Our customers are small sheet metal shops that bend plate on worn manual machines and lose hours setting every job.
We want to sell them a CNC hydraulic press brake that sets its own bending depth and back gauge.

1. It bends mild steel of up to 450 MPa tensile strength to a right angle: 4 mm over a standard 3,000 mm sheet, and 5 mm over 2,200 mm.
2. The angle stays within 1 degree along the bend. Short work may load it with 250 kN at 600 mm from the middle.
3. Full-length sheets go in at least 280 mm behind the bend line. Flat panels up to 2,200 mm wide pass right through.
4. With 85 mm high punches it opens at least 85 mm between punch and die.
5. The gauge stops flanges from 25 to 550 mm.
6. It closes at 45 mm/s or more until near the sheet, and opens at 50 mm/s or more.
7. It takes the customers' European punches: tang 13 mm thick and 30 mm high, with the bend line 7 mm behind the tang's rear face.
8. Supply is 220 V, three-phase, 60 Hz, 40 A at most.
9. It stands on a flat floor without a pit. The sheet lies 850 to 1,100 mm up. Nothing stands higher than 2,900 mm, and the drained machine weighs 8,000 kg at most.
10. Operators are protected to EN 12622 at the front, sides and rear.
11. Wear in the ram's guides can be taken up without removing the ram.
12. We plan 150 a year, at a build cost of 45,000 dollars or less. We are a heavy plate and machining shop. We have no foundry, and special tooling must pay for itself within a year.

## Design

**What the sheet asks of the machine**

1. **Force: 996 kN.** With F = 1.42 × tensile strength × t² × length / vee width in a 40 mm vee, 5 mm over 2,200 mm needs 1.42 × 450 × 25 × 2,200 / 40 = 879 kN. 4 mm over 3,000 mm needs 767 kN. Two 180 mm pistons at 202 bar push 1,028 kN. Back pressure under them takes 48 kN and the ram's weight adds about 16 kN, which leaves 996 kN.

2. **Stroke: 119 mm.** The punch opens 100 mm above the die and can go 19 mm below its top.

**A frame that lets the sheet past**

3. **C-shaped side plates, 2,540 mm apart.** Closed frames outside a 3,000 mm sheet would need no throat. Their bed would span about 3,045 mm instead of 2,585 mm, and at a given load per millimetre the sag in bending grows with the fourth power of the span, so it would nearly double. I put the 45 mm plates inside the sheet's length and cut a throat 318 mm deep.

4. **Doublers only round the throat.** Each plate carries 498 kN. Halfway up the throat, 45 mm plate alone sees about 72 MPa. A 30 mm doubler inside and a 20 mm one outside bring this to about 46 MPa. The rounded corners are estimated at 102 MPa. Making the whole plates 95 mm thick would add about 1.5 t and break the mass limit.

5. **A bed 790 mm deep, above the floor.** It is 70 mm thick and sags about 0.3 mm in bending at full force. Twelve wedges under the die rail make up for this: 13 mm of travel at a slope of 0.04 lifts 0.52 mm. The die's top lies at 970 mm.

6. **Cylinders in windows in the ram.** The ram is a 60 mm plate, 1,237 mm high, of S355. Cylinders and stop drive take 645 mm of height. Stacked on such a ram they would reach about 3,115 mm. Standing in its windows, they stay below its top. Each barrel pushes up on its head plate through a shear key with 20 × 230 mm of bearing: 498,000 / 4,600 = 108 MPa.

**Keeping the ram level and stopping it at depth**

7. **A torque tube and mechanical stops.** The alternative is a proportional valve and a linear scale for each cylinder, with closed-loop control. That costs more in bought parts and in setting up. Here one directional valve feeds both cylinders, and a 273 × 16 mm tube with 400 mm arms ties the ends together. This choice follows from the cost aim.

8. **Off-centre work.** 250 kN at 600 mm is 150 kN m, or 83 kN in each link 900 mm from the middle. The tube sees about 25 MPa in torsion and 30 MPa in bending at its turned seats, and the cheeks of the ram's lugs 87 MPa at their roots. The tube's twist lets the links differ in height by about 1.4 mm, and the ram's ends by 2.4 mm, until both pistons land on their stops.

9. **A stop nut inside each hollow piston.** One motor turns both M90 × 4 screws through a chain, a cross shaft and 1:40 worms, so a motor turn moves the nuts 0.068 mm. A landed piston loads its screw with 573 kN at most, at the relief pressure of 225 bar: 102 MPa at the 84.6 mm run-out. Screws, nuts and stop rings are 42CrMo4.

10. **Guides that adjust from behind.** Two ways on the ram run between bronze liners and four floating bronze gibs. Two screws behind each gib, reached at the back of the head plates, take up fore-and-aft wear. Sideways the play is 0.5 mm, and is reset by shifting the ways on their bolts.

**Fast closing on a small supply**

11. **The ram falls; the pump only bends.** Closing at 45 mm/s under pump flow would take 137 L/min. Instead the ram falls against a throttle, and oil runs in through two fill valves from a tank welded high between the side plates. The pump then gives about 46 L/min, or 15 mm/s.

12. **A power-limited pump with a 7.5 kW motor.** Full flow at 202 bar is 15.5 kW, more than the whole supply's 15.2 kVA. The pump cuts its flow as pressure rises, so the heaviest bends go slower.

**Gauge, tools and hands**

13. **Two ball screws for the gauge.** With one central screw, a 300 N push at a finger 1,000 mm out would twist the beam with 300 N m. Two 25 × 10 mm screws joined by a chain push near the beam's ends. Travel is 600 mm. For short flanges the fingers are set 60 mm forward and pass over the die. A finger holder weighs about 9 kg, so for panels that pass right through it isn't lifted out, but slides over the post nuts to an end of its bar. This leaves 2,230 mm between the two.

14. **Twelve punch holders at 240 mm pitch.** Each has a hand lever, and a wedge that trims its height by 0.36 mm either way.

15. **Guards.** A light curtain covers the front, and interlocked doors and gates cover the sides and rear. The curtain is muted only with the punch 6 mm or less above the die, where no finger fits. The pendant arm runs 167 mm above the raised ram and may droop 9 mm there. That leaves 158 mm, so that the ram catches neither a hand nor the arm when it is pulled down; with the arm 150 mm lower, only 8 mm would be left.

**Making 150 a year**

- Frame plates: S235, flame cut, welded, then milled.
- Worm boxes: milled from S355 plate, since we have no foundry.
- Barrels, pistons and glands: machined C45; the rods are chromed.
- Holder bodies, clamps and jaws: forged C45. At 1,800 of each a year, dies are worth pricing.
- Guards, covers and cabinet: laser-cut, folded DC01, powder coated.
- Bought: pump, motors, valves, seals, bearings, rails, ball screws, chains, encoders, controller and safety devices.

**Assembly**

1. Weld, relieve, machine and paint the frame with its tank.
2. Fit the torque tube and back gauge from the rear.
3. Build the cylinders, bolt them to the head plates, and add the fill and holding valves.
4. Bring the ram in from the front; fit keepers and links.
5. Fit manifold, pump, pipes and stop drive.
6. Fit table, die, holders and punches.
7. Fit covers, cabinet, guards, pendant and pedals; fill, wire and calibrate.

**Check against the brief**

1. Output: met by calculation, 996 kN against 879 kN. 5 mm over the full 3,000 mm would need about 1,200 kN and is not offered.
2. Angle within 1 degree, also off centre: to be tested. Crowning is set by hand, unloaded.
3. Depth behind the bend line: met, 318 mm. Panels right through: met, 2,230 mm. The 2,480 mm between the inner doublers is wide enough, but the finger holders stand 38 mm above the sheet's line, and in their working places they would stop a panel about 700 mm behind the bend line. So they slide to the ends of their bar. The panel then passes with the gates open, while their interlock holds ram and gauge still; it can't be bent until the gates shut behind it, since its rear part swings up.
4. Opening: met, 100 mm.
5. Flanges: met, 20 mm with the fingers forward, and 620 mm or more at the far end.
6. Closing speed: estimated at 51 mm/s, to be tested. Opening: rated 60 mm/s; the pump's flow allows it, as 46 L/min on the 10,680 mm² of both rod sides gives 72 mm/s; to be tested.
7. Punches: met, 13 × 30 mm tang, with the bend line 7 mm behind its rear face.
8. Supply: met in running, 33 A connected. Missed in starting: the pump motor starts direct on line and draws several times its 27 A for a moment. This stays open: either the motor gets a starter that keeps the peak within 40 A, such as an inverter of its own, which isn't in the model yet, or the buyer must agree that the limit doesn't cover starting, and that the customers' fuses allow for it.
9. No pit: met. Sheet height: met, 970 mm. Height: met, 2,750 mm at the pendant arm. Mass: my budget is 6,600 kg dry, or 6,826 kg with oil, but the parts are estimated at 7,190 kg dry. That is 9% over budget and under the limit; to be weighed.
10. EN 12622: to be assessed, with the stopping time measured. The 15 mm/s bending speed is above the standard's 10 mm/s for closing from a wider gap, so there is no such mode.
11. Guide wear: met. Fore and aft it is taken up from behind the head plates. Sideways the liners can wear 0.5 mm before their screws are bare, and each way can shift 0.75 mm outward on its M16 bolts, in holes of 17.5 mm. A 14 mm key with a 140 mm arm reaches these bolts from behind with the ram in place: their axes lie 12.5 mm beside the head plates' edge, and half the key takes 8.1 mm, so 4.4 mm stays free. Its end stands about 50 mm behind the plates, where it can be turned.
12. Cost and tooling payback: not costed. Before release the parts and shop hours must be priced against 45,000 dollars, and the forging dies against a year's saving. The single valve, mechanical stops and one inverter for both axis motors serve the aim.

Other weak spots: many large cut edges must be dressed by hand. If a holding valve sticks shut on a down stroke, the oil under that piston can reach an estimated 295 bar before its relief valve holds it.

design.py (build123d, millimetres) builds the pieces and their assembly, and ends with product, the parts list, where each made piece names the folder of its shop programs. Its other words: bodies: what moves as one, the first standing still; joins: how the copies of a body hold; joints: a tree, each at 0 in the pose drawn; stops: copies that meet at the end of a range; loops: pins that close a linkage; couples: gears, screws, belts and cables; order: each copy with the way it comes from, and how far; show: about six seconds of the product at work; beside: lies by the product; carries: the load of its use; yearly: how many are made in a year; spec: the ratings, loads, sizes and flows of such a product; drives: what moves each axis; tools: tool points with their payload; harnesses: wires and cables with their ends, holds and runs, cut to length; fills: oil, gas, sand, potting or vacuum in a vessel, not drawn. Part 1 of 11:

FILE: design.py
import math
import statistics

from build123d import *


SIDES = (-1, 1)  # left, right
HANDS = ("left", "right")
UP, DOWN, FRONT, BACK, LEFT, RIGHT = (0, 0, 1), (0, 0, -1), (0, -1, 0), (0, 1, 0), (-1, 0, 0), (1, 0, 0)
LOW = (Align.CENTER, Align.CENTER, Align.MIN)
CUT, FLIP = Mode.SUBTRACT, Rot(180, 0, 0)

# Metric threads (ISO 261), clearance holes (ISO 273), heads and keys; pipe threads (ISO 228) as diameter and pitch
PITCH = {2.5: 0.45, 3: 0.5, 4: 0.7, 5: 0.8, 6: 1, 8: 1.25, 10: 1.5, 12: 1.75, 16: 2, 20: 2.5, 24: 3, 30: 3.5}
CLEAR = {3: 3.4, 4: 4.5, 5: 5.5, 6: 6.6, 8: 9, 10: 11, 12: 13.5, 16: 17.5, 24: 26, 30: 32}
HEAD = {2.5: 4.5, 3: 5.5, 4: 7, 5: 8.5, 6: 10, 8: 13, 10: 16, 12: 18, 16: 24, 24: 36}
HEX_KEY = {2.5: 2, 3: 2.5, 4: 3, 5: 4, 6: 5, 8: 6, 10: 8, 12: 10, 16: 14, 24: 19}
BUTTON_HEAD, FLANGE_HEAD = {4: 7.6, 5: 9.5, 6: 10.5, 8: 14}, {8: 17, 10: 21}
G_1_4, G_1_2, G_3_4, G_1, G_1_1_4 = (13.16, 1.337), (20.96, 1.814), (26.44, 1.814), (33.25, 2.309), (41.91, 2.309)
SQUEEZE, PLUG_GRIP = 0.12, 0.2  # a seal's share of its section; a hole plug's oversize
PLUG_HOLE, HOSE_GRIP, TAPE_PLAY = 38, 0.4, 0.06  # on the diameter: a hose on its stub; guide tape on a rod or in a bore
SPRING_PIN_D, SPRING_PIN_L = 4, 28  # ISO 8752
MILLED_CHAMFER, PLATE_CHAMFER = 0.5, 1.5  # on the edges that a hand meets; the larger cleans up a flame-cut edge


def polar(radius, degrees):
    return radius * math.cos(math.radians(degrees)), radius * math.sin(math.radians(degrees))


def bolt_circle(d, count, start=0):
    return [polar(d / 2, start + k * 360 / count) for k in range(count)]


# ---- Catalogue sizes of bought units

# Oil level gauge 127 mm centres, M10
SIGHT_GLASS_C = 127  # bolts apart
SIGHT_GLASS_L = 159  # length
SIGHT_GLASS_W = 35  # width
SIGHT_GLASS_T = 22  # depth off the wall
SIGHT_GLASS_BOLT = 10  # bolt thread
SIGHT_GLASS_BL = 21  # bolt length behind the seat

# Ball valve G3/4, female, lever, DN 20, 30 bar
DRAIN_D = 26.441  # thread, major diameter
DRAIN_BORE = 20  # bore
DRAIN_L = 62  # length, end to end
DRAIN_DEEP = 14  # depth of the female thread
DRAIN_AF = 32  # hexagon, across flats
DRAIN_BALL = 28.0  # ball diameter
DRAIN_STEM = 8  # stem diameter
DRAIN_H = 48  # from the pipe's axis to the handle's top
DRAIN_REACH = 92  # from the stem's axis to the lever's end

# Profile rail and carriage 25, standard, 820 long, 26.5 kN
RAIL_L = 820  # rail length; cut to order
RAIL_WR = 23  # rail width
RAIL_HR = 22  # rail height
RAIL_WAIST = 16.6  # rail width between the ball tracks
RAIL_PITCH = 60  # rail holes' pitch
RAIL_END = 8  # least distance from a rail hole to the rail's end
RAIL_HOLE = 7  # rail's screw hole
RAIL_HEAD = 11  # counterbore diameter
RAIL_SINK = 9  # counterbore depth
RAIL_H = 40  # height from the rail's underside to the carriage's top
RAIL_GAP = 5.5  # carriage's height above the rail's underside
RAIL_W = 48  # carriage width
RAIL_BODY = 48  # carriage width below the flange
RAIL_FLANGE = 10  # flange thickness
RAIL_LC = 84  # carriage length over its end caps
RAIL_LB = 58  # length of its steel block
RAIL_BX = 35  # carriage holes' pitch along the rail
RAIL_BY = 35  # carriage holes' pitch across
RAIL_TH = 6  # carriage holes' thread
RAIL_DEEP = 8  # carriage holes' thread depth
RAIL_NIPPLE = 32  # height of the grease nipple in the end cap

# Fixed screw support BK20, block 88 x 60, axis 34 high
FIXED_END_BORE = 20  # journal
FIXED_END_W = 88  # width of the block
FIXED_END_H = 60  # height of the block
FIXED_END_AXIS = 34  # foot to axis
FIXED_END_L = 35  # housing length
FIXED_END_COVER = 8  # cover thickness
FIXED_END_PX = 70  # foot holes across
FIXED_END_PZ = 19  # foot holes along the axis
FIXED_END_HOLE = 9  # screw hole
FIXED_END_FT = 50  # height of the block's ears
FIXED_END_TOP = 52  # width of the block above its ears
FIXED_END_INNER = 47  # length of inner rings and collars

# Free screw support BF20, block 88 x 60, axis 34 high
FREE_END_BORE = 20  # journal
FREE_END_W = 88  # width of the block
FREE_END_H = 60  # height of the block
FREE_END_AXIS = 34  # foot to axis
FREE_END_L = 26  # housing length
FREE_END_PX = 70  # foot holes across
FREE_END_HOLE = 9  # screw hole
FREE_END_FT = 50  # height of the block's ears
FREE_END_TOP = 52  # width of the block above its ears
FREE_END_OD = 42  # bearing's outside diameter
FREE_END_B = 12  # bearing's width

# IEC induction motor 71 B14, 0.37 kW, 1650 rpm, 220 V 60 Hz
AXIS_MOTOR_P = 105  # flange diameter
AXIS_MOTOR_LA = 11  # flange thickness
AXIS_MOTOR_BOLTS = 85  # bolt circle M, four holes at 45 degrees
AXIS_MOTOR_HOLE = 6  # thread of the flange's holes
AXIS_MOTOR_N = 70  # spigot diameter j6
AXIS_MOTOR_T = 2.5  # spigot height
AXIS_MOTOR_NECK = 105  # diameter behind the flange
AXIS_MOTOR_D = 14  # shaft diameter
AXIS_MOTOR_E = 30  # shaft length from the flange's face
AXIS_MOTOR_F = 5  # key width
AXIS_MOTOR_GA = 16  # shaft's underside to the key's top
AXIS_MOTOR_KEY = 20  # key length
AXIS_MOTOR_TAP = 5  # centre thread in the shaft's end
AXIS_MOTOR_AC = 138  # housing diameter over the fins
AXIS_MOTOR_LB = 213  # length behind the flange's face
AXIS_MOTOR_AD = 112  # axis to the top of the terminal box
AXIS_MOTOR_BOX = 94  # terminal box width and length
AXIS_MOTOR_BRAKE = (97, 55)  # diameter and length of the brake motor's spring brake, under a longer cowl

# Multi-turn absolute encoder 58 hollow 15, 4096 steps x 4096 turns, RS-485, 24 V
ENCODER_D = 58  # housing diameter
ENCODER_L = 46  # housing length
ENCODER_SHAFT = 26  # shaft's outside
ENCODER_BORE = 15  # hollow shaft's bore, H7
ENCODER_SL = 9  # shaft length from the face
ENCODER_PCD = 63  # circle of the screws
ENCODER_N = 2  # screws
ENCODER_TH = 3.2  # the spring plate's hole
ENCODER_WIDE = 72  # spring plate's span
ENCODER_SET_SCREW = 6  # height of the set screw in its collar

# Inductive sensor M18, flush, 5 mm, PNP 24 V, plug M12
SENSOR_D = 18  # thread
SENSOR_PITCH = 1  # pitch
SENSOR_L = 65  # length in all
SENSOR_LT = 46  # threaded length
SENSOR_AF = 24  # nuts, across flats
SENSOR_NUT = 4  # nut's thickness
SENSOR_AT = 8  # front nut's back face, from the sensing face
SENSOR_GRIP = 3  # bracket's thickness, as drawn
SENSOR_PLUG = 12  # plug's thread

# Directional valve NG10, 4/3 centred, open centre, 24 V dc, 120 L/min
MAIN_VALVE_PORTS = [[0, 16.7], [-10.3, 1.6], [-23.8, -9.5], [10.3, 1.6], [23.8, -9.5]]  # ports' middles, x and y
MAIN_VALVE_PORT = 11.2  # port diameter, most
MAIN_VALVE_BOLTS = [[-27, 23], [27, 23], [27, -23], [-27, -23]]  # bolts M6, x and y
MAIN_VALVE_GRIP = 51  # height under the bolts' heads
VALVE_RING, VALVE_RING_SEAT = (10.5, 1.5), 1.3  # O-ring at each port, and the depth of its seat
MAIN_VALVE_W = 70  # width
MAIN_VALVE_LB = 92  # body length
MAIN_VALVE_HB = 68  # body height
MAIN_VALVE_COIL = 63  # coil diameter
MAIN_VALVE_CL = 102  # solenoid length
MAIN_VALVE_ZS = 34.0  # height of the solenoids' axis
MAIN_VALVE_XS = 46.0  # from the middle to where a solenoid begins

# Tank-top return filter 60 L/min, G3/4, 10 micron
OIL_FILTER_BOWL = 83  # bowl diameter
OIL_FILTER_BL = 80  # bowl length under the seat
OIL_FILTER_TUBE = (36, 200)  # outlet tube, which ends under the oil: diameter, and depth under the seat
OIL_FILTER_PCD = 115  # bolts apart, along y
OIL_FILTER_HOLE = 8.5  # bolt hole
OIL_FILTER_HEAD = 101  # head diameter
OIL_FILTER_HH = 70  # height over the seat
OIL_FILTER_PORT = 26.44  # inlet, female pipe thread
OIL_FILTER_REACH = 67  # axis to the inlet's face

# IEC induction motor 132M B5, 7.5 kW, 1750 rpm, 220 V 60 Hz
MAIN_MOTOR_P = 300  # flange diameter
MAIN_MOTOR_LA = 14  # flange thickness
MAIN_MOTOR_BOLTS = 265  # bolt circle M, four holes at 45 degrees
MAIN_MOTOR_HOLE = 15  # holes in the flange
MAIN_MOTOR_N = 230  # spigot diameter j6
MAIN_MOTOR_T = 4  # spigot height
MAIN_MOTOR_NECK = 230  # diameter behind the flange
MAIN_MOTOR_D = 38  # shaft diameter
MAIN_MOTOR_E = 80  # shaft length from the flange's face
MAIN_MOTOR_F = 10  # key width
MAIN_MOTOR_GA = 41  # shaft's underside to the key's top
MAIN_MOTOR_KEY = 70  # key length
MAIN_MOTOR_TAP = 12  # centre thread in the shaft's end
MAIN_MOTOR_AC = 258  # housing diameter over the fins
MAIN_MOTOR_LB = 425  # length behind the flange's face
MAIN_MOTOR_AD = 188  # axis to the top of the terminal box
MAIN_MOTOR_BOX = 120  # terminal box width and length

# Cabinet filter fan, cut-out 124, 55 m3/h, 230 V 19 W
VENT_W = 148.5  # grille, width and height
VENT_CUT = 124  # square cut-out
VENT_FRONT = 16  # height over the wall
VENT_BACK = 75  # depth behind the wall's outer face
VENT_FAN = 115  # fan diameter

# Main switch-disconnector 63 A, 3-pole, padlockable at 0, plate 64 x 64
ISOLATOR_A = 64  # front plate, square
ISOLATOR_PLATE = 6  # front plate thickness
ISOLATOR_E = 48  # fixing holes apart, both ways
ISOLATOR_SCREW = 4  # fixing screw
ISOLATOR_CENTRE = 12  # panel hole for the shaft
ISOLATOR_PANEL = 2  # panel thickness that it is drawn for
ISOLATOR_B = 58  # switch body, square
ISOLATOR_BASE = 22  # depth of the indexing part behind the panel
ISOLATOR_STAGE = 12.8  # depth of one contact stage
ISOLATOR_STAGES = 2  # stages, two contacts each
ISOLATOR_GRIP = 44  # knob's grip length
ISOLATOR_KNOB_D = 38  # knob's disc
ISOLATOR_KNOB_H = 26  # knob height above the plate
ISOLATOR_ANGLES = [0, 90]  # knob angles of the positions, clockwise from the top
ISOLATOR_SHACKLE, ISOLATOR_SHACKLE_D = (25, 20), 8  # a padlock passes knob and hasp at 0 only: from the axis and the panel

# Frequency inverter 0.75 kW, 230 V, 4.2 A, 72 x 143 x 138
INVERTER_W = 72  # width
INVERTER_H = 143  # height
INVERTER_D = 138  # depth
INVERTER_HX = 60  # holes apart across
INVERTER_HY = 131.0  # holes apart upright
INVERTER_HOLE = 5  # screw hole
INVERTER_SINK = 48  # depth of the heat sink

# Industrial push button 22 mm, momentary, flush, 1 NO + 1 NC
PUSH_BEZEL = 29.5  # bezel diameter
PUSH_BEZEL_H = 11  # bezel height
PUSH_THREAD = 22  # barrel thread, major diameter
PUSH_BUTTON = 22.5  # button diameter
PUSH_TRAVEL = 4  # button travel
PUSH_PANEL = 2  # panel thickness for which the nut is drawn
PUSH_BLOCKS = [-10, 10]  # x of each contact block's middle
PUSH_BLOCK_L = 40  # contact block length, along y
PUSH_DEPTH = 52  # depth behind the panel's front

# Signal lamp 22 mm, LED, 24 V AC/DC, white, screw terminals
LAMP_D = 22  # body's thread
LAMP_HEAD = 29  # collar diameter
LAMP_FRONT = 12  # height in front of the panel
LAMP_DEPTH = 42  # depth behind the panel's front face
LAMP_SEAL = 28  # outside diameter of the rubber ring under the collar, 1 mm thick
LAMP_NUT = 29  # nut diameter
LAMP_NUTH = 5  # nut thickness
LAMP_PANEL = 2  # panel thickness that the nut is drawn for
LAMP_LENS_THREAD, LAMP_LENS_Z = (16, 1), (-3, 0.25 * LAMP_FRONT)  # the lens screws into the collar
LAMP_SCREW = 6.5  # terminal screw's head

# Panel key switch 22 mm, 3 positions, maintained, 2 NO
KEY_SWITCH_BEZEL = 30  # bezel diameter
KEY_SWITCH_RIM = 9  # bezel height above the panel
KEY_SWITCH_FACE = 19  # diameter of the turning part in the bezel
KEY_SWITCH_TALL = 42  # highest point above the panel
KEY_SWITCH_PANEL = 2  # panel thickness that the nut is drawn for
KEY_SWITCH_BLOCKS = 2  # contact blocks, side by side
KEY_SWITCH_DEPTH = 45  # depth behind the panel's front, without wires

# Rotary cam switch 16 A, 2 positions 0-1, 2-pole, plate 48 x 48
SELECTOR_A = 48  # front plate, square
SELECTOR_PLATE = 5  # front plate thickness
SELECTOR_E = 36  # fixing holes apart, both ways
SELECTOR_SCREW = 4  # fixing screw
SELECTOR_CENTRE = 10  # panel hole for the shaft
SELECTOR_PANEL = 2  # panel thickness that it is drawn for
SELECTOR_B = 43  # switch body, square
SELECTOR_BASE = 18  # depth of the indexing part behind the panel
SELECTOR_STAGE = 9.6  # depth of one contact stage
SELECTOR_STAGES = 1  # stages, two contacts each
SELECTOR_GRIP = 34  # knob's grip length
SELECTOR_KNOB_D = 29  # knob's disc
SELECTOR_KNOB_H = 20  # knob height above the plate
SELECTOR_ANGLES = [0, 60]  # knob angles of the positions, clockwise from the top

# Emergency stop button 22 mm, 40 mm head, twist release, 2 NC
ESTOP_D = 22  # threaded body in the hole
ESTOP_COLLAR = 29.5  # collar diameter
ESTOP_COLLAR_H = 11  # collar height
ESTOP_HEAD = 40  # mushroom head diameter
ESTOP_HEAD_H = 19  # head height
ESTOP_RISE = 39  # head's top above the panel
ESTOP_TRAVEL = 5  # travel to the latch
ESTOP_PANEL = 2  # panel thickness that it is drawn for
ESTOP_MAX_PANEL = 5  # thickest panel
ESTOP_NUT = 29  # fixing ring diameter
ESTOP_NUT_H = 6  # fixing ring height
ESTOP_DEEP = 47  # depth behind the panel's front
ESTOP_BLOCK_W = 10  # width of one contact block
ESTOP_BLOCK_L = 38  # length of the contact blocks
ESTOP_BLOCKS = 2  # contact blocks side by side
ESTOP_SCREW = 5.5  # head of a terminal screw, turned from behind

# Hexagon standoff M3 x 15 + 6
STANDOFF_M = 3  # both threads, major diameter
STANDOFF_PITCH = 0.5  # thread pitch
STANDOFF_L = 15  # length of the hexagon, the height that it gives
STANDOFF_STUD = 6  # stud length
STANDOFF_AF = 5.5  # width across flats
STANDOFF_DEPTH = 6  # female thread depth


# ---- Sizes of the machine

# Ratings. The bend line is y = 0.
LENGTH, BETWEEN_HOUSINGS, THROAT = 3048, 2540, 318
STROKE, DAYLIGHT, STOP_TRAVEL, GAUGE_TRAVEL = 119, 389, 110, 600
FORCE, PRESSURE, RELIEF_PRESSURE, RETURN_SPEED = 996000, 202, 225, 60  # N; bar, with the counterbalance's back pressure; bar; mm/s
DRY_KG, OIL_LITRES, OIL_DENSITY = 6600, 260, 0.87
TABLE_TOP, RAM_BOTTOM = 882, 1233
RAM_UP = TABLE_TOP + DAYLIGHT - RAM_BOTTOM
RAM_DOWN = STROKE - RAM_UP

# Frame
FOOT_T, FOOT_X, FOOT_Y = 25, (1130, 1340), (-148, 160)
FOOT_MID = sum(FOOT_X) / 2
LEVEL_X, ANCHOR_X, FOOT_HOLE_Y, ANCHOR_D = 1164, 1295, -106, 28
BED_T, BED_TOP, BED_HALF, BED_NOTCH = 70, 815, 1494, (1352, 362)
HOUSING_T, HOUSING_TOP, HOUSING_REAR, HOUSING_ARCH = 45, 2170, 1250, 230
HOUSING_IN = BETWEEN_HOUSINGS / 2
HOUSING_X, HOUSING_OUT = HOUSING_IN + HOUSING_T / 2, HOUSING_IN + HOUSING_T
LIFT_HOLE, LIFT_HOLE_D = (300, HOUSING_TOP - 90), 60  # for a shackle, between the pilot pipe and the tank's top
REAR_FOOT, REAR_FOOT_Y, REAR_LEVEL = (200, 170), 1185, -165
HEAD_Y, HEAD_Z, HEAD_IN = (125, 185), (1380, 2040), 1035  # head plate
THROAT_Z, THROAT_R = (800, 1310), (170, 230)  # its lower and upper corner; the full depth begins at the die's top
THROAT_LINE = [(HEAD_Y[1], HEAD_Z[0]), (THROAT, THROAT_Z[1], THROAT_R[1]), (THROAT, THROAT_Z[0], THROAT_R[0]), (BED_T / 2, THROAT_Z[0])]
DOUBLER_T, DOUBLER_FOOT, DOUBLER_TOP = (30, 20), (730, 600), 1660  # inner and outer; both run from the bed to the head plate
TIE_Y, TIE_Z, TIE, CABLE_HOLE, CABLE_HOLE_D = 1180, 300, 100, (1060, 860), 40  # a plug passes the cable holes and a hand doesn't
TANK_Y, TANK_FLOOR, TANK_WALL, TANK_TOP_T, TANK_TOP_FRONT = (425, 860), 1860, 6, 12, 340  # the oil stands 242 deep
LID_AT, LID_SIZE, LID_T = (25, 680), (440, 280), 6  # clean-out over the baffle, a hand's width from the strainer
GASKET_T, GASKET_SEAT = 2, 1.7  # as cut, and under a tightened lid
LID_SCREWS = [(x, y) for x in (-200, 0, 200) for y in (-120, 120)]
SIGHT_AT, DRAIN_AT, BREATHER_AT = (-600, 2075), (-300, 760), (-1120, 700)
BAFFLE_X, BAFFLE_H, BAFFLE_CORNER = -30, 180, 60  # between return and suction
STUB_L, TIE_WALL, KEYWAY_END, KEYWAY_R = 110, 5, -126, 10.5

# Ram and its covers
RAM_T, RAM_TOP, RAM_CORNER = 60, 2470, (1268, 2396)
RAM_HOLE_X, RAM_HOLE_Z, RAM_HOLE_D = 600, 2412, 82
RAM_SKIM, RAM_STEP = (-28, 1316), (-17, 1293)  # y and top of the two machined steps along the lower edge
RAM_PIN_Z = 1352
CYLINDER_X = 1258
WINDOW_W, WINDOW_Z, SEAT_SINK = 250, (1535, 2270), 5
COVER_W, COVER_Z, COVER_DEEP, COVER_T, COVER_PLUG_Z = 284, (1444, 2292), 92, 1.5, 2056
CROSS_Z, CROSS_DEEP = (2010, 2196), 70
CLEAT, CLEAT_L, COVER_SCREW_X = 16, 200, (-50, 50)
CLEATS = [(s * x, z, way) for x, span in ((CYLINDER_X, COVER_Z), (700, CROSS_Z)) for s in SIDES for z, way in zip(span, SIDES)]

# Ram guides
WAY_X, WAY_TONGUE_X, WAY_TONGUE_Y, WAY_Z = (1000, 1045), 1084.5, (82, 117), (1355, 2015)
WAY_MID, WAY_BOLT_Z = (sum(WAY_X) / 2, sum(WAY_Z) / 2), (-280, -140, 0, 140, 280)
KEEPER_Z, KEEPER_H, KEEPER_BOLT_X, KEEPER_BOLT_Z = (1475, 1855), 150, 1116, (-50, 0, 50)
LINER_W, LINER_T, LINER_X, LINER_SCREW_Z, GIB_SCREW_Z = 34, 8, 1067, (-25, 25), (-55, 55)
GIB_SINK, GIB_R, GIB_SCREW_L, KEEPER_SINK = 20, 9, 60, 8  # the rear gibs float in pockets of the head plates, and the keepers are let in beside them
SIDE_PLAY = 0.5  # at each side liner: the torque tube carries 250 kN m off centre before the ways touch them
GREASE_D, GREASE_X, GREASE_Z = 4, 1099, 12  # drillings from the nipples to the liners' pockets
KEEPER_X = (WAY_TONGUE_X + SIDE_PLAY + LINER_T, KEEPER_BOLT_X + 22)  # its foot
GUIDE_POCKETS = [((x0 - CYLINDER_X - 0.05, x1 - CYLINDER_X + 0.05), (z - half, z + half), radius, deep) for z in KEEPER_Z for (x0, x1), half, radius, deep in (
    ((LINER_X - LINER_W / 2, LINER_X + LINER_W / 2), KEEPER_H / 2 + 0.05, GIB_R - 0.5, GIB_SINK + 1), (KEEPER_X, KEEPER_H / 2 + 12, KEYWAY_R, KEEPER_SINK))]

# Torque tube
TUBE_Y, TUBE_Z, TUBE_D, TUBE_WALL, TUBE_HALF = 520, 1560, 273, 16, 1258.5
TUBE_SEAT_D, TUBE_END_D, TUBE_SEAT_PLAY = 268, 250, 0.1  # turned and bored: they clean up in tube that is 1% off in diameter and 12.5% in wall
TUBE_BUSH_FLANGE, TUBE_SHIM_T = (110, 8), 3  # the shims are chosen to suit the welded frame
TRUNNION_D, TRUNNION_FLANGE, TRUNNION_SCREWS = 80, 16, [(u, v) for u in (-39, 39) for v in (-39, 39)]
TUBE_END_L, TUBE_BUSH_D, TUBE_BUSH_L, TRUNNION_L, TRUNNION_GREASE = 80, 90, 70, HOUSING_T + 78, HOUSING_T + 40
SWING_ARM, LINK_L, LINK_X, LINK_T, CHEEK_T = 400, 200, 900, 40, 25
LINK_Y, FORK_HALF = TUBE_Y - SWING_ARM, LINK_T / 2 + 1 + CHEEK_T
TUBE_SEAT_L = TUBE_HALF - LINK_X + FORK_HALF
PIN_D, PIN_FLANGE, PIN_SCREW, ECCENTRIC = 40, 8, 33, 2
TRIM_SCREW_AT, TRIM_TURN, TRIM_HEXAGON = (60, 180, 300), 42, (36, 24)  # a turn of 42 either way moves the link 1.3; across flats, and height
TRIM_SCREWS, TRIM_SLOTS = [polar(PIN_SCREW, a) for a in TRIM_SCREW_AT], [(a - TRIM_TURN, a + TRIM_TURN) for a in TRIM_SCREW_AT]
LUG_W, LUG_H, LUG_SINK = 160, 130, 8  # let into the ram, so that its edges take the link's force
LUG_SOLE, LUG_BASE, LUG_SCREWS = RAM_T / 2 - LUG_SINK - LINK_Y + ECCENTRIC, 25, [(x, z) for x in (-64, 64) for z in (-45, 45)]

# Cylinders. Their pieces are drawn about the cylinder's axis, at their height above the floor.
BORE, ROD_D, ROD_FOOT_D, ROD_NECK_D, ROD_FLATS, SEAT_R = 180, 160, 110, 104, 85, 300
SEAT_Z = WINDOW_Z[0] - SEAT_SINK
ROD_END, ROD_FOOT_TOP, ROD_SHOULDER = SEAT_Z + 20, SEAT_Z + 50, SEAT_Z + 72
ROD_KEEPER_BOLT_X, ROD_KEEPER_BOLT_Z, ROD_KEEPER_T = (-45, 45), 1495, 45
SEAT_WELL, CAP_POCKET_D, CAP_ROOF = 26, 150, 50
BARREL_W, BARREL_Z, GLAND_FLANGE, GLAND_SPIGOT = 230, (1680, 2040), 30, 45
PISTON_Z = (1826, 1906)
BORE_TOP = PISTON_Z[1] + RAM_UP
BARREL_SECTION = [(-BARREL_W / 2, HEAD_Y[0]), (-BARREL_W / 2, -BARREL_W / 2, 20), (BARREL_W / 2, -BARREL_W / 2, 20), (BARREL_W / 2, HEAD_Y[0])]
SHEAR_KEY_Z, SHEAR_KEY_H = (1830, 1890), 20
BARREL_BOLTS = [(x, z) for x in (-92, 92) for z in (1740, 1795, 1930, 2005)]
GLAND_SCREWS = [(x, y) for x in (-88, 88) for y in (-88, 88)]
SIDE_SCREWS = [(y, z) for y in (58, 165) for z in (1902, 1968)]
PORT_X, ROD_PORT_Z, FILL_Z = -33, 1735, 1967  # the ports lie inboard of the axis
PIPE_X = CYLINDER_X + PORT_X
FILL_SLEEVE, ROD_SLEEVE, SLEEVE_SEAT, SLEEVE_LEAD, SLEEVE_FLOAT = (55, 40), (25, 14), 15, 1.5, 0.2  # outside and bore; depth of their seats; play at each end
SLEEVE_L, SLEEVE_CORD, SLEEVE_GROOVE = HEAD_Y[1] - HEAD_Y[0] + 2 * (SLEEVE_SEAT - SLEEVE_FLOAT), 2.5, (3.3, 2)  # the groove's width and depth
SLEEVE_RING_Z = (6, SLEEVE_L - 6)
WIPER_Z, ROD_SEAL_Z, GLAND_O_RING_Z, ROD_GUIDE_Z, PISTON_SEAL_Z, PISTON_GUIDE_Z, STEM_SEAL_Z = 1653, 1665, 1687, 1695, 1834, 1868, 2005
GLAND_GROOVES = ((ROD_D + 12, WIPER_Z, 7), (ROD_D + 15, ROD_SEAL_Z, 11), (ROD_D + 5, ROD_GUIDE_Z, 25))  # diameter, lower edge, width
PISTON_GROOVES = ((BORE - 16, PISTON_SEAL_Z, 16), (BORE - 5, PISTON_GUIDE_Z, 25))

# Depth stops
STOP_THREAD, RING_THREAD, RING_T = (90, 4), (140, 3), 45
STOP_UNDERCUT, COLLAR_R = (84.6, 12), 3  # diameter and width of the thread's rounded run-out; the fillet under the collar
CAVITY_D, STOP_NUT_H, STOP_KEY_D, STOP_KEY_SINK, STOP_KEY_GRIP = 120, 80, 12, 15, 0.04
RING_Z = PISTON_Z[1] - RING_T
STOP_NUT_Z = RING_Z - RAM_DOWN - STOP_NUT_H
RING_LOCK_Z, RING_LOCK_L = PISTON_GUIDE_Z + 12.5, 16  # the guide tape covers this screw
CAVITY_FLOOR = STOP_NUT_Z - RAM_UP
STEM_D, THRUST_T, WHEEL_SEAT, WHEEL_Z, WORM_BOX_TOP, BUSH_FLANGE = 95, 5, 63, (2073, 2115), 2150, 5
WHEEL_HUB, WHEEL_KEY, WHEEL_KEY_SINK, WHEEL_KEY_RISE = 95, (18, 11, 32), 7, 4.4  # DIN 6885
THRUST_BEARING, THRUST_RACE_T = (40, 68, 19), 5  # 81208 (ISO 104): it takes the oil's 159 kN on the stem into the worm box
THRUST_BEARING_Z, BEARING_SHIM_T, SCREW_FLOAT = WHEEL_Z[1] + 0.2, 3, 0.02  # the shim is ground to leave this float at most
BEARING_SHIM_Z = THRUST_BEARING_Z + THRUST_BEARING[2]
BEARING_POCKET, BEARING_ROOF, WHEEL_ROOF = THRUST_BEARING[1] + 0.5, BEARING_SHIM_Z + BEARING_SHIM_T + SCREW_FLOAT, WHEEL_Z[1] + 3
BOX_BOSS_D, BOX_BOSS_TOP, BOX_BUSH_L, BOX_BUSH_RIM = 130, 2170, 30, 56
WORM_BOX_SCREWS = [(x, y) for x in (-90, 90) for y in (-80, 25)]
MODULE, WHEEL_TEETH, WHEEL_FACE, WORM_D, WORM_L, BACKLASH = 3, 40, 24, 40, 56, 0.3
WORM_Y, WORM_Z, WORM_LEAD = (MODULE * WHEEL_TEETH + WORM_D) / 2, 2095, math.pi * MODULE
WORM_SHOULDER, WORM_HALF, WORM_KEY, SHAFT_END = 93, 165, 146, 15
WORM_NECK, WORM_JOURNAL, WORM_SEAT, WHEEL_ROOM, BOX_BUSH_D, SCREW_COLLAR, SCREW_JOURNAL = 26, 20, 47, 134, 46, 130, THRUST_BEARING[0]
KEY_W, KEY_L, KEY_SINK, KEY_RISE = 5, 25, 3, 2.3  # DIN 6885, on the shaft ends
BEARING_W, BEARING_SPLIT = 14, 28.6  # 6204: width, and the inner ring's outside
CAP_D, CAP_T, CAP_CIRCLE = 68, 6, 58
COUPLING_L, COUPLING_FLANGE, COUPLING_CIRCLE = 34, 8, 46
COUPLING_SCREWS = bolt_circle(COUPLING_CIRCLE, 4, 22.5)  # each meets a tapped hole of the other flange
CROSS_SHAFT_D, CROSS_HALF = 20, CYLINDER_X - WORM_HALF - 1
HANGER_X, HANGER_T, HANGER_SCREW_Y = -260, 25, (365, 415)
MOTOR_PLATE_X, MOTOR_PLATE_T, DEPTH_TAKE_UP = -CYLINDER_X - BARREL_W / 2, 10, 4
ENCODER_PLATE_X = CYLINDER_X + 138
FLAG_X, FLAG_Z, FLAG_SCREWS = ENCODER_PLATE_X - 16, (1740, 1800), [(1425, 1755), (1425, 1785)]
RAM_SENSOR_Y, RAM_SENSOR_Z = 110, (1835, 1680.5)  # the top of the stroke; the slow-down and mute point, with the punch 6 above the die, where no finger fits
RAM_SENSOR_SLOTS = ((-5, 5), (-10, 0))  # the mute sensor stands at the top of its slot, and can't be set to a wider gap

# Roller chain 06B (ISO 606) and its sprockets
CHAIN_PITCH, ROLLER_D, CHAIN_INSIDE, CHAIN_W, CHAIN_H = 9.525, 6.35, 5.72, 10.7, 8.2
SMALL_TEETH, LARGE_TEETH, TOOTH_W, SPROCKET_L = 13, 19, 5.3, 25
MOTOR_CHAIN_SPAN, DEPTH_CHAIN_LEAN, MOTOR_SPROCKET = 161.7, 15, 33.5  # the last: from the motor's flange to the chain

# Chain cover
CHAIN_COVER_X, CHAIN_COVER_Y, CHAIN_COVER_Z, BOX_T = -1562, (40, 200), (1850, 2330), 2
CHAIN_COVER_DEEP = MOTOR_PLATE_X - 1 - CHAIN_COVER_X
SEAM_AT = 20  # the rear walls of the two deep covers are welded to a short flange
PILLARS, PILLAR_L = [(62, 2048), (62, 1872)], MOTOR_PLATE_X - MOTOR_PLATE_T - CHAIN_COVER_X - BOX_T

# Punch holders and punches: European tang 13 x 30, the bend line 7 behind it
HOLDERS, HOLDER_PITCH, HOLDER_W, HOLDER_SCREW_X = 12, 240, 180, (-60, 60)
HOLDER_X = [(k - (HOLDERS - 1) / 2) * HOLDER_PITCH for k in range(HOLDERS)]
HOLDER_Y, HOLDER_TOP, JAW_FRONT = (-30, 25), 1263, -50
TANG_Y, TANG_H, SHOULDER_Z, TANG_GROOVE, PUNCH_TIP, PUNCHES = (-20, -7), 30, 1117, (8, 16.5), 1032, 4
CLAMP_Z, CLAMP_SCREW_Z = (1237, 1309), 1280
WEDGE_L, WEDGE_H, WEDGE_SLOPE, WEDGE_SCREW_X = 216, 18, 0.02, (-43, 43)
JAW_Z, JAW_BACK, JAW_SCREW_Z, JAW_SPRING_Z, SPRING_POCKET = (1115, 1210), -32, 1168, 1156, 8
LEVER_Y, LEVER_Z, LEVER_L, LEVER_D, LEVER_NECK, LEVER_HUB, LEVER_HUB_L, LEVER_TURN = -68, 1191, 125, 16, 12, 22, 17.5, 160
LEVER_PIN, LEVER_STOP_R, LEVER_WEAR = (6, 24), 10.5, 30  # a pin under the hub runs in its relief, which leaves 30 degrees for wear
LEVER_PIN_HOLE, LEVER_UNDERCUT = LEVER_PIN[0] - 0.03, (9.6, 3)  # reamed undersize; diameter and width
RELIEF_W, RELIEF_FLOOR = LEVER_PIN[0] + 0.4, LEVER_Y - JAW_BACK + LEVER_PIN[1] + 0.5
RELIEF_PLAY = math.degrees((RELIEF_W - LEVER_PIN[0]) / 2 / LEVER_STOP_R)
RELIEF_ARC = (RELIEF_PLAY - 90 - LEVER_TURN, LEVER_WEAR - 90 - RELIEF_PLAY)

# Table with its crowning wedges, and the die
TABLE_W, TABLE_WALL, TABLE_FLOOR, TABLE_RIM, DIE_RAIL_T = 130, 17, 828, 868, 12
TABLE_SCREW_X = [(k - HOLDERS / 2) * HOLDER_PITCH for k in range(HOLDERS + 1)]
CROWN_L, CROWN_W, CROWN_TOP, CROWN_SLOPE = 190, 70, 855, 0.04
CROWN_SCREW_Z, CROWN_DIAL_D, CROWN_DIAL_T, JACK_Z = 840, 40, 4, 847
JACK_X = [x + u for x in HOLDER_X for u in (-80, 80)]
END_PLATE_T, END_SCREWS = 6, [(-56, 830), (56, 830), (-36, 870), (36, 870)]
DIE, DIE_ANGLE = 88, 85
DIE_VEES = [[(0, 40)], [(0, 12)], [(-20, 16), (20, 10)], [(0, 24)]]  # place and width on the top and front
DIE_CLAMPS = [(-1474, 926), (1474, 926), (40, 905)]
DIE_BRACKET_W, DIE_BRACKET_T, DIE_BRACKET_FOOT, DIE_PAD, DIE_SCREW_L = 60, 35, 818, (100, 15, 80), 130
DIE_SCREW_TIP, DIE_SHIFT, DIE_SET_SCREW_L = DIE / 2 + DIE_PAD[1], 21, 55  # the die moves either way, to bring its two small vees under the punch
DIE_CHAIN_Y, DIE_CHAIN_LINKS = -148, 44

GAUGE_AT, GAUGE_NEAREST = 430, 20  # from the bend line to the fingers' noses, when these are set forward
OVERTRAVEL, GAUGE_BRAKING = 20, 15  # to a buffer: from the end of the travel, and from the limit sensor
GAUGE_RANGE = (GAUGE_NEAREST - OVERTRAVEL - GAUGE_AT, GAUGE_NEAREST + GAUGE_TRAVEL + OVERTRAVEL - GAUGE_AT)
SCREW_X, SCREW_Z, SCREW_D, SCREW_LEAD, SCREW_Y, SCREW_END = 1146, 650, 25, 10, (93, 860), 1000
SHELF_TOP, SHELF_IN, SHELF_T, SHELF_Y = SCREW_Z - FIXED_END_AXIS, HOUSING_IN - 200, 12, (70, 915)
SHELF_SCREW_Y, SHELF_SCREW_Z = (130, 370, 610, 850), 555
RAIL_X, RAIL_MID = 1220, 480
RAIL_SCREW_Y = [RAIL_MID + (k + 0.5) * RAIL_PITCH for k in range(-7, 7)]
FREE_END_Y = SCREW_Y[0] - FREE_END_B / 2
SUPPORT_SCREWS = [(SCREW_X + s * FIXED_END_PX / 2, y) for y in (FREE_END_Y, SCREW_Y[1] + 10, SCREW_Y[1] + 10 + FIXED_END_PZ) for s in SIDES]
SADDLE_Y, SADDLE_L, SADDLE_IN, SADDLE_TOP, SADDLE_WING = 590, 60, -66, 50, 30  # the last three from the screw's axis
BUFFER_D, BUFFER_H, CARRIAGE_Y, SADDLE_WING_L, GAUGE_POST_X = 26, 20, (-45, 45), 140, 1100
GAUGE_STOPS = [(SHELF_IN + 22, SADDLE_Y + end + s * (SADDLE_L + BUFFER_D) / 2) for end, s in zip(GAUGE_RANGE, SIDES)]
CARRIAGE_SCREWS = [(RAIL_X - SCREW_X + u * RAIL_BY / 2, y + v * RAIL_BX / 2) for y in CARRIAGE_Y for u in SIDES for v in SIDES]
SCREW_ROOF, SCREW_ROOF_Y = [(1124, 704), (HOUSING_IN, 716), (HOUSING_IN, 686)], (70, 950)  # over screw, rail and sprocket; the post runs beside it
SCREW_ROOF_SCREWS = [(sum(SCREW_ROOF_Y) / 2 + s * 300, 697) for s in SIDES]
BALL_NUT_D, BALL_NUT_FLANGE, BALL_NUT_FLATS, BALL_NUT_SCREWS = 40, 12, 48, bolt_circle(51, 4, 45)  # DIN 69051-5
BEAM, BEAM_WALL, BEAM_Z, BEAM_HALF, BEAM_SLEEVE_D = 80, 5, 866, 1230, 42
POST_STUD, POST_UNDERCUT = (20, 25), (16.4, 4)  # diameter and length
BEAM_TOP = BEAM_Z + BEAM / 2
BAR_D, BAR_Y, BAR_Z, BAR_BLOCK_T = 40, SADDLE_Y + 70, BEAM_TOP + 23, 30
FINGER_X, FINGER_W, FINGER_HOLDER_W, FINGER_FORK_W, FINGER_CLAMP_Z = (-880, -625), 20, 100, 58, -40  # at the bar's ends the holders leave 2230 for a panel
FINGER_PIVOT, FINGER_SEAT, FINGER_LEDGE = (15, 51), 26, 25  # from the bar's axis: the pivot lies above the sheet, so a push seats the finger
FINGER_STEP, FINGER_PIN = (-60, 15), (12, 40)  # for short flanges the finger is set forward and up, and passes over the die
CROSS_CHAIN_Y, GAUGE_CHAIN_Y = 925, 975
GAUGE_KEY_Y = (CROSS_CHAIN_Y + 10, GAUGE_CHAIN_Y - 10)
GAUGE_MOTOR_Y, GAUGE_MOTOR_Z = GAUGE_CHAIN_Y - MOTOR_SPROCKET, SCREW_Z - MOTOR_CHAIN_SPAN
MOTOR_BRACKET_SCREWS = [(y, GAUGE_MOTOR_Z + z) for y in (1012, 1050) for z in (-40, 40)]
ENCODER_BRACKET_SCREWS = [(GAUGE_CHAIN_Y + 30, SCREW_Z + z) for z in (-30, 30)]
DRIVE_GUARD_W, DRIVE_GUARD_Z, DRIVE_PILLAR_L = 92, (GAUGE_MOTOR_Z - 66, SCREW_Z + 47), 55  # over the motor's chain
DRIVE_PILLARS = [(SCREW_X, GAUGE_MOTOR_Y + MOTOR_PLATE_T, GAUGE_MOTOR_Z + s * 52) for s in SIDES]
CHAIN_GUARD_SCREWS = [(SHELF_IN + 14, y) for y in (874, 898)]
GAUGE_SENSOR_Y = [SADDLE_Y + end + s * (SADDLE_L / 2 - GAUGE_BRAKING) for end, s in zip(GAUGE_RANGE, SIDES)]  # they see the saddle's edge 3 before it reaches their axis
CROSS_LINKS, SHOE_AT, SHOE_R, SHOE_T, SHOE_TAKE_UP = 502, (150, 54), 40, 20, 36  # the shoe's centre: beside and below the left screw
SHOE_Y, SHOE_SCREW_X, SHOE_SCREW_Z = CROSS_CHAIN_Y - 12, (-22, 22), SHELF_TOP + 12
SHOE_SCREWS = [(SHOE_AT[0] - SCREW_X + x, SHOE_SCREW_Z) for x in SHOE_SCREW_X]
SHOE_SLOT_Z = [SHOE_SCREW_Z - SCREW_Z + SHOE_AT[1] + z for z in (-8, SHOE_TAKE_UP)]
SHOE_WASHER = (6.4, 18, 1.6)  # ISO 7093 M6

# Hydraulics. Manifold sizes are from the middle of its foot.
MANIFOLD_AT, MANIFOLD = (0, 440), (340, 160, 140)
MANIFOLD_SCREWS = [(s * x, y) for x, y in ((130, -35), (70, 30)) for s in SIDES]
VALVE_P, VALVE_A, VALVE_T, VALVE_B = [(y, -x) for x, y in MAIN_VALVE_PORTS[:4]]  # ISO 4401 NG10, its spool along y
VALVE_SCREWS = [(y, -x) for x, y in MAIN_VALVE_BOLTS]
SUPPLY_GALLERY, CAP_GALLERY, PILOT_GALLERY, ROD_GALLERY, GALLERY_D = (50, 110), (VALVE_A[1], 70), (VALVE_B[1], 30), (-60, 30), 11
CAP_PORT_X, PILOT_PORT_X, ROD_LINE_X, SUPPLY_PORT_X, CARTRIDGE_X = 145, 110, 75, 105, (-45, 0, 45)
CAVITY, CAVITY_SPOT, CAVITY_THREAD_L = (22.23, 1.814), (34, 2), 14  # 7/8-14 UNF, size 10 two-way; its spot face, from which the depths count
CAVITY_SEAT, CAVITY_LEAD = (23.9, 2.5, 15), (2.5, 20)  # the O-ring's seat (ISO 11926): diameter, depth, angle; the nose seal's lead-in: length, angle
CAVITY_CHAMBER, CAVITY_NOSE, CAVITY_PORT = 20.5, (15.87, 24, 34), 18  # the nose bore: diameter, from, to; the side port's depth
CAVITY_TAPERS = [[(CAVITY_SEAT[0] / 2 - z * math.tan(math.radians(CAVITY_SEAT[2])), z) for z in (0, CAVITY_SEAT[1])],
                 [(CAVITY_NOSE[0] / 2 + z * math.tan(math.radians(CAVITY_LEAD[1])), CAVITY_NOSE[1] - z) for z in (CAVITY_LEAD[0], 0)]]
ADJUSTER, CHECK_CAP, SOLENOID = (22, 50), (22, 12), (16, 85, 45)  # above a cartridge's seat: diameter, height, length of the coil
RELIEF_DRAIN, RELIEF_DROP_L, THROTTLE_H = (MANIFOLD[0] / 2 - 20, SUPPLY_GALLERY[0]), 200, 50
SOCKET, SOCKET_DEEP = 24, 12  # from a fitting's seat or corner to the pipe's end
MAIN_LINE, PILOT_LINE, RETURN_LINE = (16, 2), (8, 1.5), (22, 2)  # EN 10305-4: diameter and wall
PORT_BLOCK_W, FILL_VALVE_END, FILL_VALVE_FLAT, FILL_FLANGE = 72, 275, 38, (122, 20)  # the flange's height and thickness
FILL_VALVE_SCREWS, HOLDING_SCREWS = [(x, z) for x in (-26, 26) for z in (-48, 48)], [(-27, 0), (27, 0)]
FILL_HOSE_D, FILL_HOSE_L, FILL_SPIGOT_L, FILL_STUB_Y = 60, 72, 28, 325  # the hose slides back along the stub, and the valve lifts out
CAP_PIPE, PILOT_PIPE, ROD_PIPE = (222, 2110), (257, 2080), (242, 1880)  # y and z of their runs along the tank
HOLDING_BLOCK_Z, HOLDING_BLOCK_END, ROD_RELIEF_Y = (-55, 35), 292, 212
ROD_RELIEF_PORT_Z, HOLDING_PORT_Y = HOLDING_BLOCK_Z[0] + CAVITY_SPOT[1] + CAVITY_PORT, HOLDING_BLOCK_END - CAVITY_SPOT[1] - CAVITY_PORT
CROSSING_D, PIPE_DRILLING_X, ROD_DRILLING_X = 8, -5, 6.5  # in the holding block the pipe's drilling and the rod chamber's pass each other
PIPE_DRILLING_L, ROD_DRILLING_L = HOLDING_BLOCK_Z[1] - ROD_RELIEF_PORT_Z + 4, HOLDING_PORT_Y - HEAD_Y[1]
PIPE_FLOOR, ROD_FLOOR = (18.5, 20), (22, 33)  # the flat floors from which they start: diameter and depth
PUMP_AT, PUMP_HEIGHT, PUMP_PORT, PUMP_PILOT, PUMP_HALF, BELL_L = (500, 690), 155, 175, 95, 80, 161
PUMP_BOLTS, PUMP_SPIGOT, PUMP_SHAFT = 146, 101.6, 22.22  # SAE B two-bolt flange
BELL_FOOT_SCREWS = [(x, y) for x in (45, 105) for y in (-130, 130)]
SUCTION_AT = (PUMP_AT[0] - PUMP_PORT, PUMP_AT[1])
PUMP_CASE, PUMP_CASE_TOP = 35, 70  # the case drain leaves at the top, and ends under the oil
CASE_DRAIN_AT, CASE_DRAIN_END = (PUMP_AT[0] - PUMP_CASE, 480), TANK_FLOOR + 100
MAIN_CLAMP, PILOT_CLAMP, PIPE_CLAMP_W = (42, 16.5, 26), (37, 13.5, 20), 30  # DIN 3015-1: length, height of a half, screws apart
PIPE_BRACKET_X, PIPE_BRACKET_W, PIPE_BRACKET_T, PIPE_BRACKET_SCREW_Y = 650, 70, 6, (365, 405)
PIPE_BRACKET_Y, PIPE_CLAMP_OFFSET, CLAMP_PAD_L, GAUGE_CLAMP_X = CAP_PIPE[0] - MAIN_CLAMP[1], 17, 40, 300
TWIN_CLAMP, TWIN_CLAMP_X = (36, 13.5, 20), (-1100, -450)  # DIN 3015-3: length, height of a half, pipes apart
FILTER_AT, FILTER_SCREWS, FILTER_INLET_Z, FILTER_ELBOW = (-330, 740), [(0, s * OIL_FILTER_PCD / 2) for s in SIDES], 29.4, 34
SUCTION_D, SUCTION_WALL, SUCTION_L, SUCTION_THREAD_L = 42.4, 3.2, 240, 24  # EN 10255 DN 32
STRAINER_D, STRAINER_L, STRAINER_HOLE, SUCTION_COVER, SUCTION_SCREWS = 86, 130, 96, (130, 236), [(0, -100), (0, 100)]

FINE_THREADS = [G_1_4, G_1_2, G_3_4, G_1, G_1_1_4, CAVITY, STOP_THREAD, RING_THREAD]

# Gauge box on the left housing
DIAL_BOX_Y, DIAL_BOX_W, DIAL_BOX_Z, DIAL_BOX_DEEP = 810, 220, (1800, 2126), 190
DIAL_Y, KNOB_Y, DIAL_Z, DIAL_D = 780, 870, 2020, 100
DIAL_BLOCK_L, DIAL_BLOCK_Y, DIAL_BLOCK_HALF, DIAL_INLET = 150, (752, 898), 40, (-90, 840)
DIAL_BLOCK_SCREWS = [(y, DIAL_Z + z) for y in (765, 885) for z in (-28, 28)]
PRESSURE_STEM, PRESSURE_KNOB = (12, 60), (30, 8)  # diameter and height
DIAL_DRAIN = (820, DIAL_Z - 9)
SENSING_INLET, TWIN_CLAMP_Y = (-120, DIAL_INLET[1] - TWIN_CLAMP[2]), DIAL_INLET[1] - TWIN_CLAMP[2] / 2

# Side guards and their doors, drawn for the right side
GUARD_T, GUARD_OUT, GUARD_Y, GUARD_Z, GUARD_RETURN = 2, 1966, (213, 440), (365, 1860), 345
GUARD_NOTCH, GUARD_LIP, GUARD_LIP_END = (1558, 1760), 32, 1740
GUARD_FLANGE, GUARD_EAR, GUARD_INSIDE = 60, 65, (HOUSING_OUT + GUARD_T + 0.1, GUARD_OUT - GUARD_T - 0.1)  # floor and roof brace the flange's two ears
GUARD_SCREWS = [(410, z) for z in (420, 840, 1260, 1680)] + [(235, z) for z in (GUARD_Z[0] + 17, GUARD_NOTCH[1] - 17)]
DOOR_X, DOOR_Y, DOOR_Z, HEEL_Y, HEEL_Z = GUARD_OUT - GUARD_T, (-279, 208), (340, 1857), 355, (435, 1775)
DOOR_IN, STILE, DOOR_RAIL, DOOR_RIB_Z = DOOR_X - GUARD_T, (40, 20), (20, 40), 972
PIVOT_D, PIVOT_SOCKET_D, PIVOT_LUG, KNOB_IN, DOOR_AJAR = 12, 24, (20, 30, 56), 35, 4
PIVOT = (DOOR_X - PIVOT_SOCKET_D / 2, 229)  # the sockets are welded along the guard's outer flange
SLOT_Y, SLOT_RISE, SLOT_W = (-210, 308), 84, 16
SLOT_Z = [top - 94 * k - pair for top, count in ((1543, 6), (775, 3)) for k in range(count) for pair in (0, 36)]
CURTAIN_X, CURTAIN_Y, CURTAIN_Z, CURTAIN_WINDOW, CURTAIN_PLUG = (1818, 1916), (DOOR_Y[0], -219), (755, 1684), (-262, -242), (1863, -245)
TAB_X, TAB_H, TAB_T, TAB_SCREW_X = 1831, 52, 4, (1854, 1889)
TAB_Z = (CURTAIN_Z[0] + TAB_H / 2, CURTAIN_Z[1] - TAB_H / 2)
INTERLOCK, INTERLOCK_SCREWS, INTERLOCK_Y, INTERLOCK_Z = (25, 88, 13), (-39, 39), (HEEL_Y - 15, HEEL_Y + 15), 1700  # 5 apart with the door shut; the switch is sure to 7
DOOR_RIB, DOOR_TUBE_WALL = (20, 20), 2
CATCH_AT, CATCH_D, CATCH_H = (HEEL_Y + 34, 500), 32, 15  # a magnet keeps the door shut and the curtain in line
DOOR_CORNER = (DOOR_X - PIVOT[0], PIVOT[1] - DOOR_Y[1])
DOOR_SWING = round(math.degrees(math.atan2(*DOOR_CORNER[::-1]) + math.acos((GUARD_OUT - PIVOT[0]) / math.hypot(*DOOR_CORNER))), 1)  # until that corner meets the guard

# Rear guard: two gates, each with its own interlock, catch and handle
GATE_X, GATE_Z, GATE_DEEP, GATE_RAIL = (2, HOUSING_IN - 3), (160, 1780), COVER_T + CATCH_H, (60, 20)
GATE_W, GATE_H, GATE_MID = GATE_X[1] - GATE_X[0], GATE_Z[1] - GATE_Z[0], (sum(GATE_X) / 2, sum(GATE_Z) / 2)
GATE_PIN_R, GATE_HINGE_X, GATE_HINGE_Z, GATE_HINGE_T, GATE_SWING = 12, HOUSING_IN - 15, (420, 1520), 20, 90
GATE_PIN_L, GATE_RETAINER_Z = GATE_HINGE_T + 12, -GATE_HINGE_T - SPRING_PIN_D / 2 - 0.5  # a spring pin is driven in under each upper eye, so no gate lifts off
GATE_SWITCH_AT, GATE_MAGNET_AT, GATE_CATCH_AT, GATE_BRACKET_L, GATE_HANDLE_X = (200, 400), (200, 430), (80, 400), 520, 90
GATE_HANDLE, GATE_HANDLE_TUBE = [(0, HOUSING_REAR + y, GATE_MID[1] + z) for y, z in ((0, -70), (60, -70), (60, 70), (0, 70))], (12, 1.5)

# Cabinet. Its pieces are drawn from the middle of its back: x toward the machine's front, y up, z toward the door.
CABINET_AT, CABINET, PANEL_T = (940, 1380), (600, 800, 240), 2
CABINET_HOLES = [(x, y) for x in (-255, 255) for y in (-355, 355)]
CABINET_SCREWS = [(CABINET_AT[0] - x, CABINET_AT[1] + y) for x, y in CABINET_HOLES]
SPACER_L, PLATE_T, DOOR_SEAL_T, DOOR_SEAL_FREE, DOOR_LAP, DOOR_GAP = 14, 4, 4, 6, 10, 4
PLATE_TOP, DOOR_FACE = PANEL_T + SPACER_L + PLATE_T, CABINET[2] + DOOR_SEAL_T + PANEL_T
HINGE_R, HINGE_Y, HINGE_L, CABINET_SWING = 7, (-280, 280), 35, 120
HINGE_AT = (-CABINET[0] / 2 - DOOR_GAP - HINGE_R, CABINET[2] - DOOR_LAP)
LOCK_X, LOCK_REACH, ISOLATOR_AT, VENT_AT = 255, 24, (170, 200), ((0, -280), (-120, 280))
DIN_RAIL_Y, DIN_RAIL_L, DIN_SCREW_IN = (118, -280, 280), 460, 15
CONTROL_RAIL_AT, CONTROL_RAIL_L = (-65, -90), 170
DIN_SCREWS = [(x + s * (length / 2 - DIN_SCREW_IN), y) for x, y, length in [(0, y, DIN_RAIL_L) for y in DIN_RAIL_Y] + [(*CONTROL_RAIL_AT, CONTROL_RAIL_L)] for s in SIDES]
BREAKER, CONTACTOR, POWER_SUPPLY = (53.4, 85, 68, 45, 44), (45, 85, 97, 51, 68), (60, 125, 113, 110, 100)  # width, height, depth, nose, shoulder
SAFETY_RELAY, STRIP, EARTH_BLOCK = (22.5, 100, 115, 80, 95), (372, 47.7, 42, 33.4, 31.5), (66, 47.7, 42, 33.4, 31.5)
POWER_EARTHS, CONTROL_EARTHS = 8, 2  # ways of the earth block
EARTH_PITCH = EARTH_BLOCK[0] / (POWER_EARTHS + CONTROL_EARTHS)
STRIP_X, EARTH_BLOCK_X, TERMINAL_PITCH, TERMINAL_Z = (30, -44), -192, {2.5: 5.2, 4: 6.2, 10: 10.2}, 20  # pitch by mm2
DUCT_W, SIDE_DUCT_W, DUCT_H, DUCT_T, DUCT_SLOT, DUCT_PITCH = 40, 25, 60, 1.5, 18, 30  # two slots in one
DUCT_Y, SIDE_DUCT_X, DUCT_SCREW = (-208, 28, 208), 250, 180
DUCT_L, SIDE_DUCT_L = 2 * SIDE_DUCT_X - SIDE_DUCT_W - 4, 2 * DUCT_Y[-1] + DUCT_W + 10
DUCT_SCREWS = [(s * DUCT_SCREW, y) for y in DUCT_Y for s in SIDES] + [(s * SIDE_DUCT_X, t * DUCT_SCREW) for s in SIDES for t in SIDES]
BOARD_AT, BOARD, BOARD_T = (130, -90), (180, 110), 1.6
BOARD_HOLES = [(u * (BOARD[0] / 2 - 5), v * (BOARD[1] / 2 - 5)) for u in (-1, 0, 1) for v in SIDES]
BOARD_SCREWS = [(BOARD_AT[0] + x, BOARD_AT[1] + y) for x, y in BOARD_HOLES]
BOARD_SOCKET_Y, BOARD_TERMINAL_Y = 27, 48  # D-sub 37
RELAYS = {"Y1": "SAFE2", "KM2": "SAFE2", "KM3": "SAFE2", "Y2": "PRESS", "Y3": "CLEAR", "FWD": "COM", "REV": "COM", "SLOW": "COM"}  # what each switches, and from where
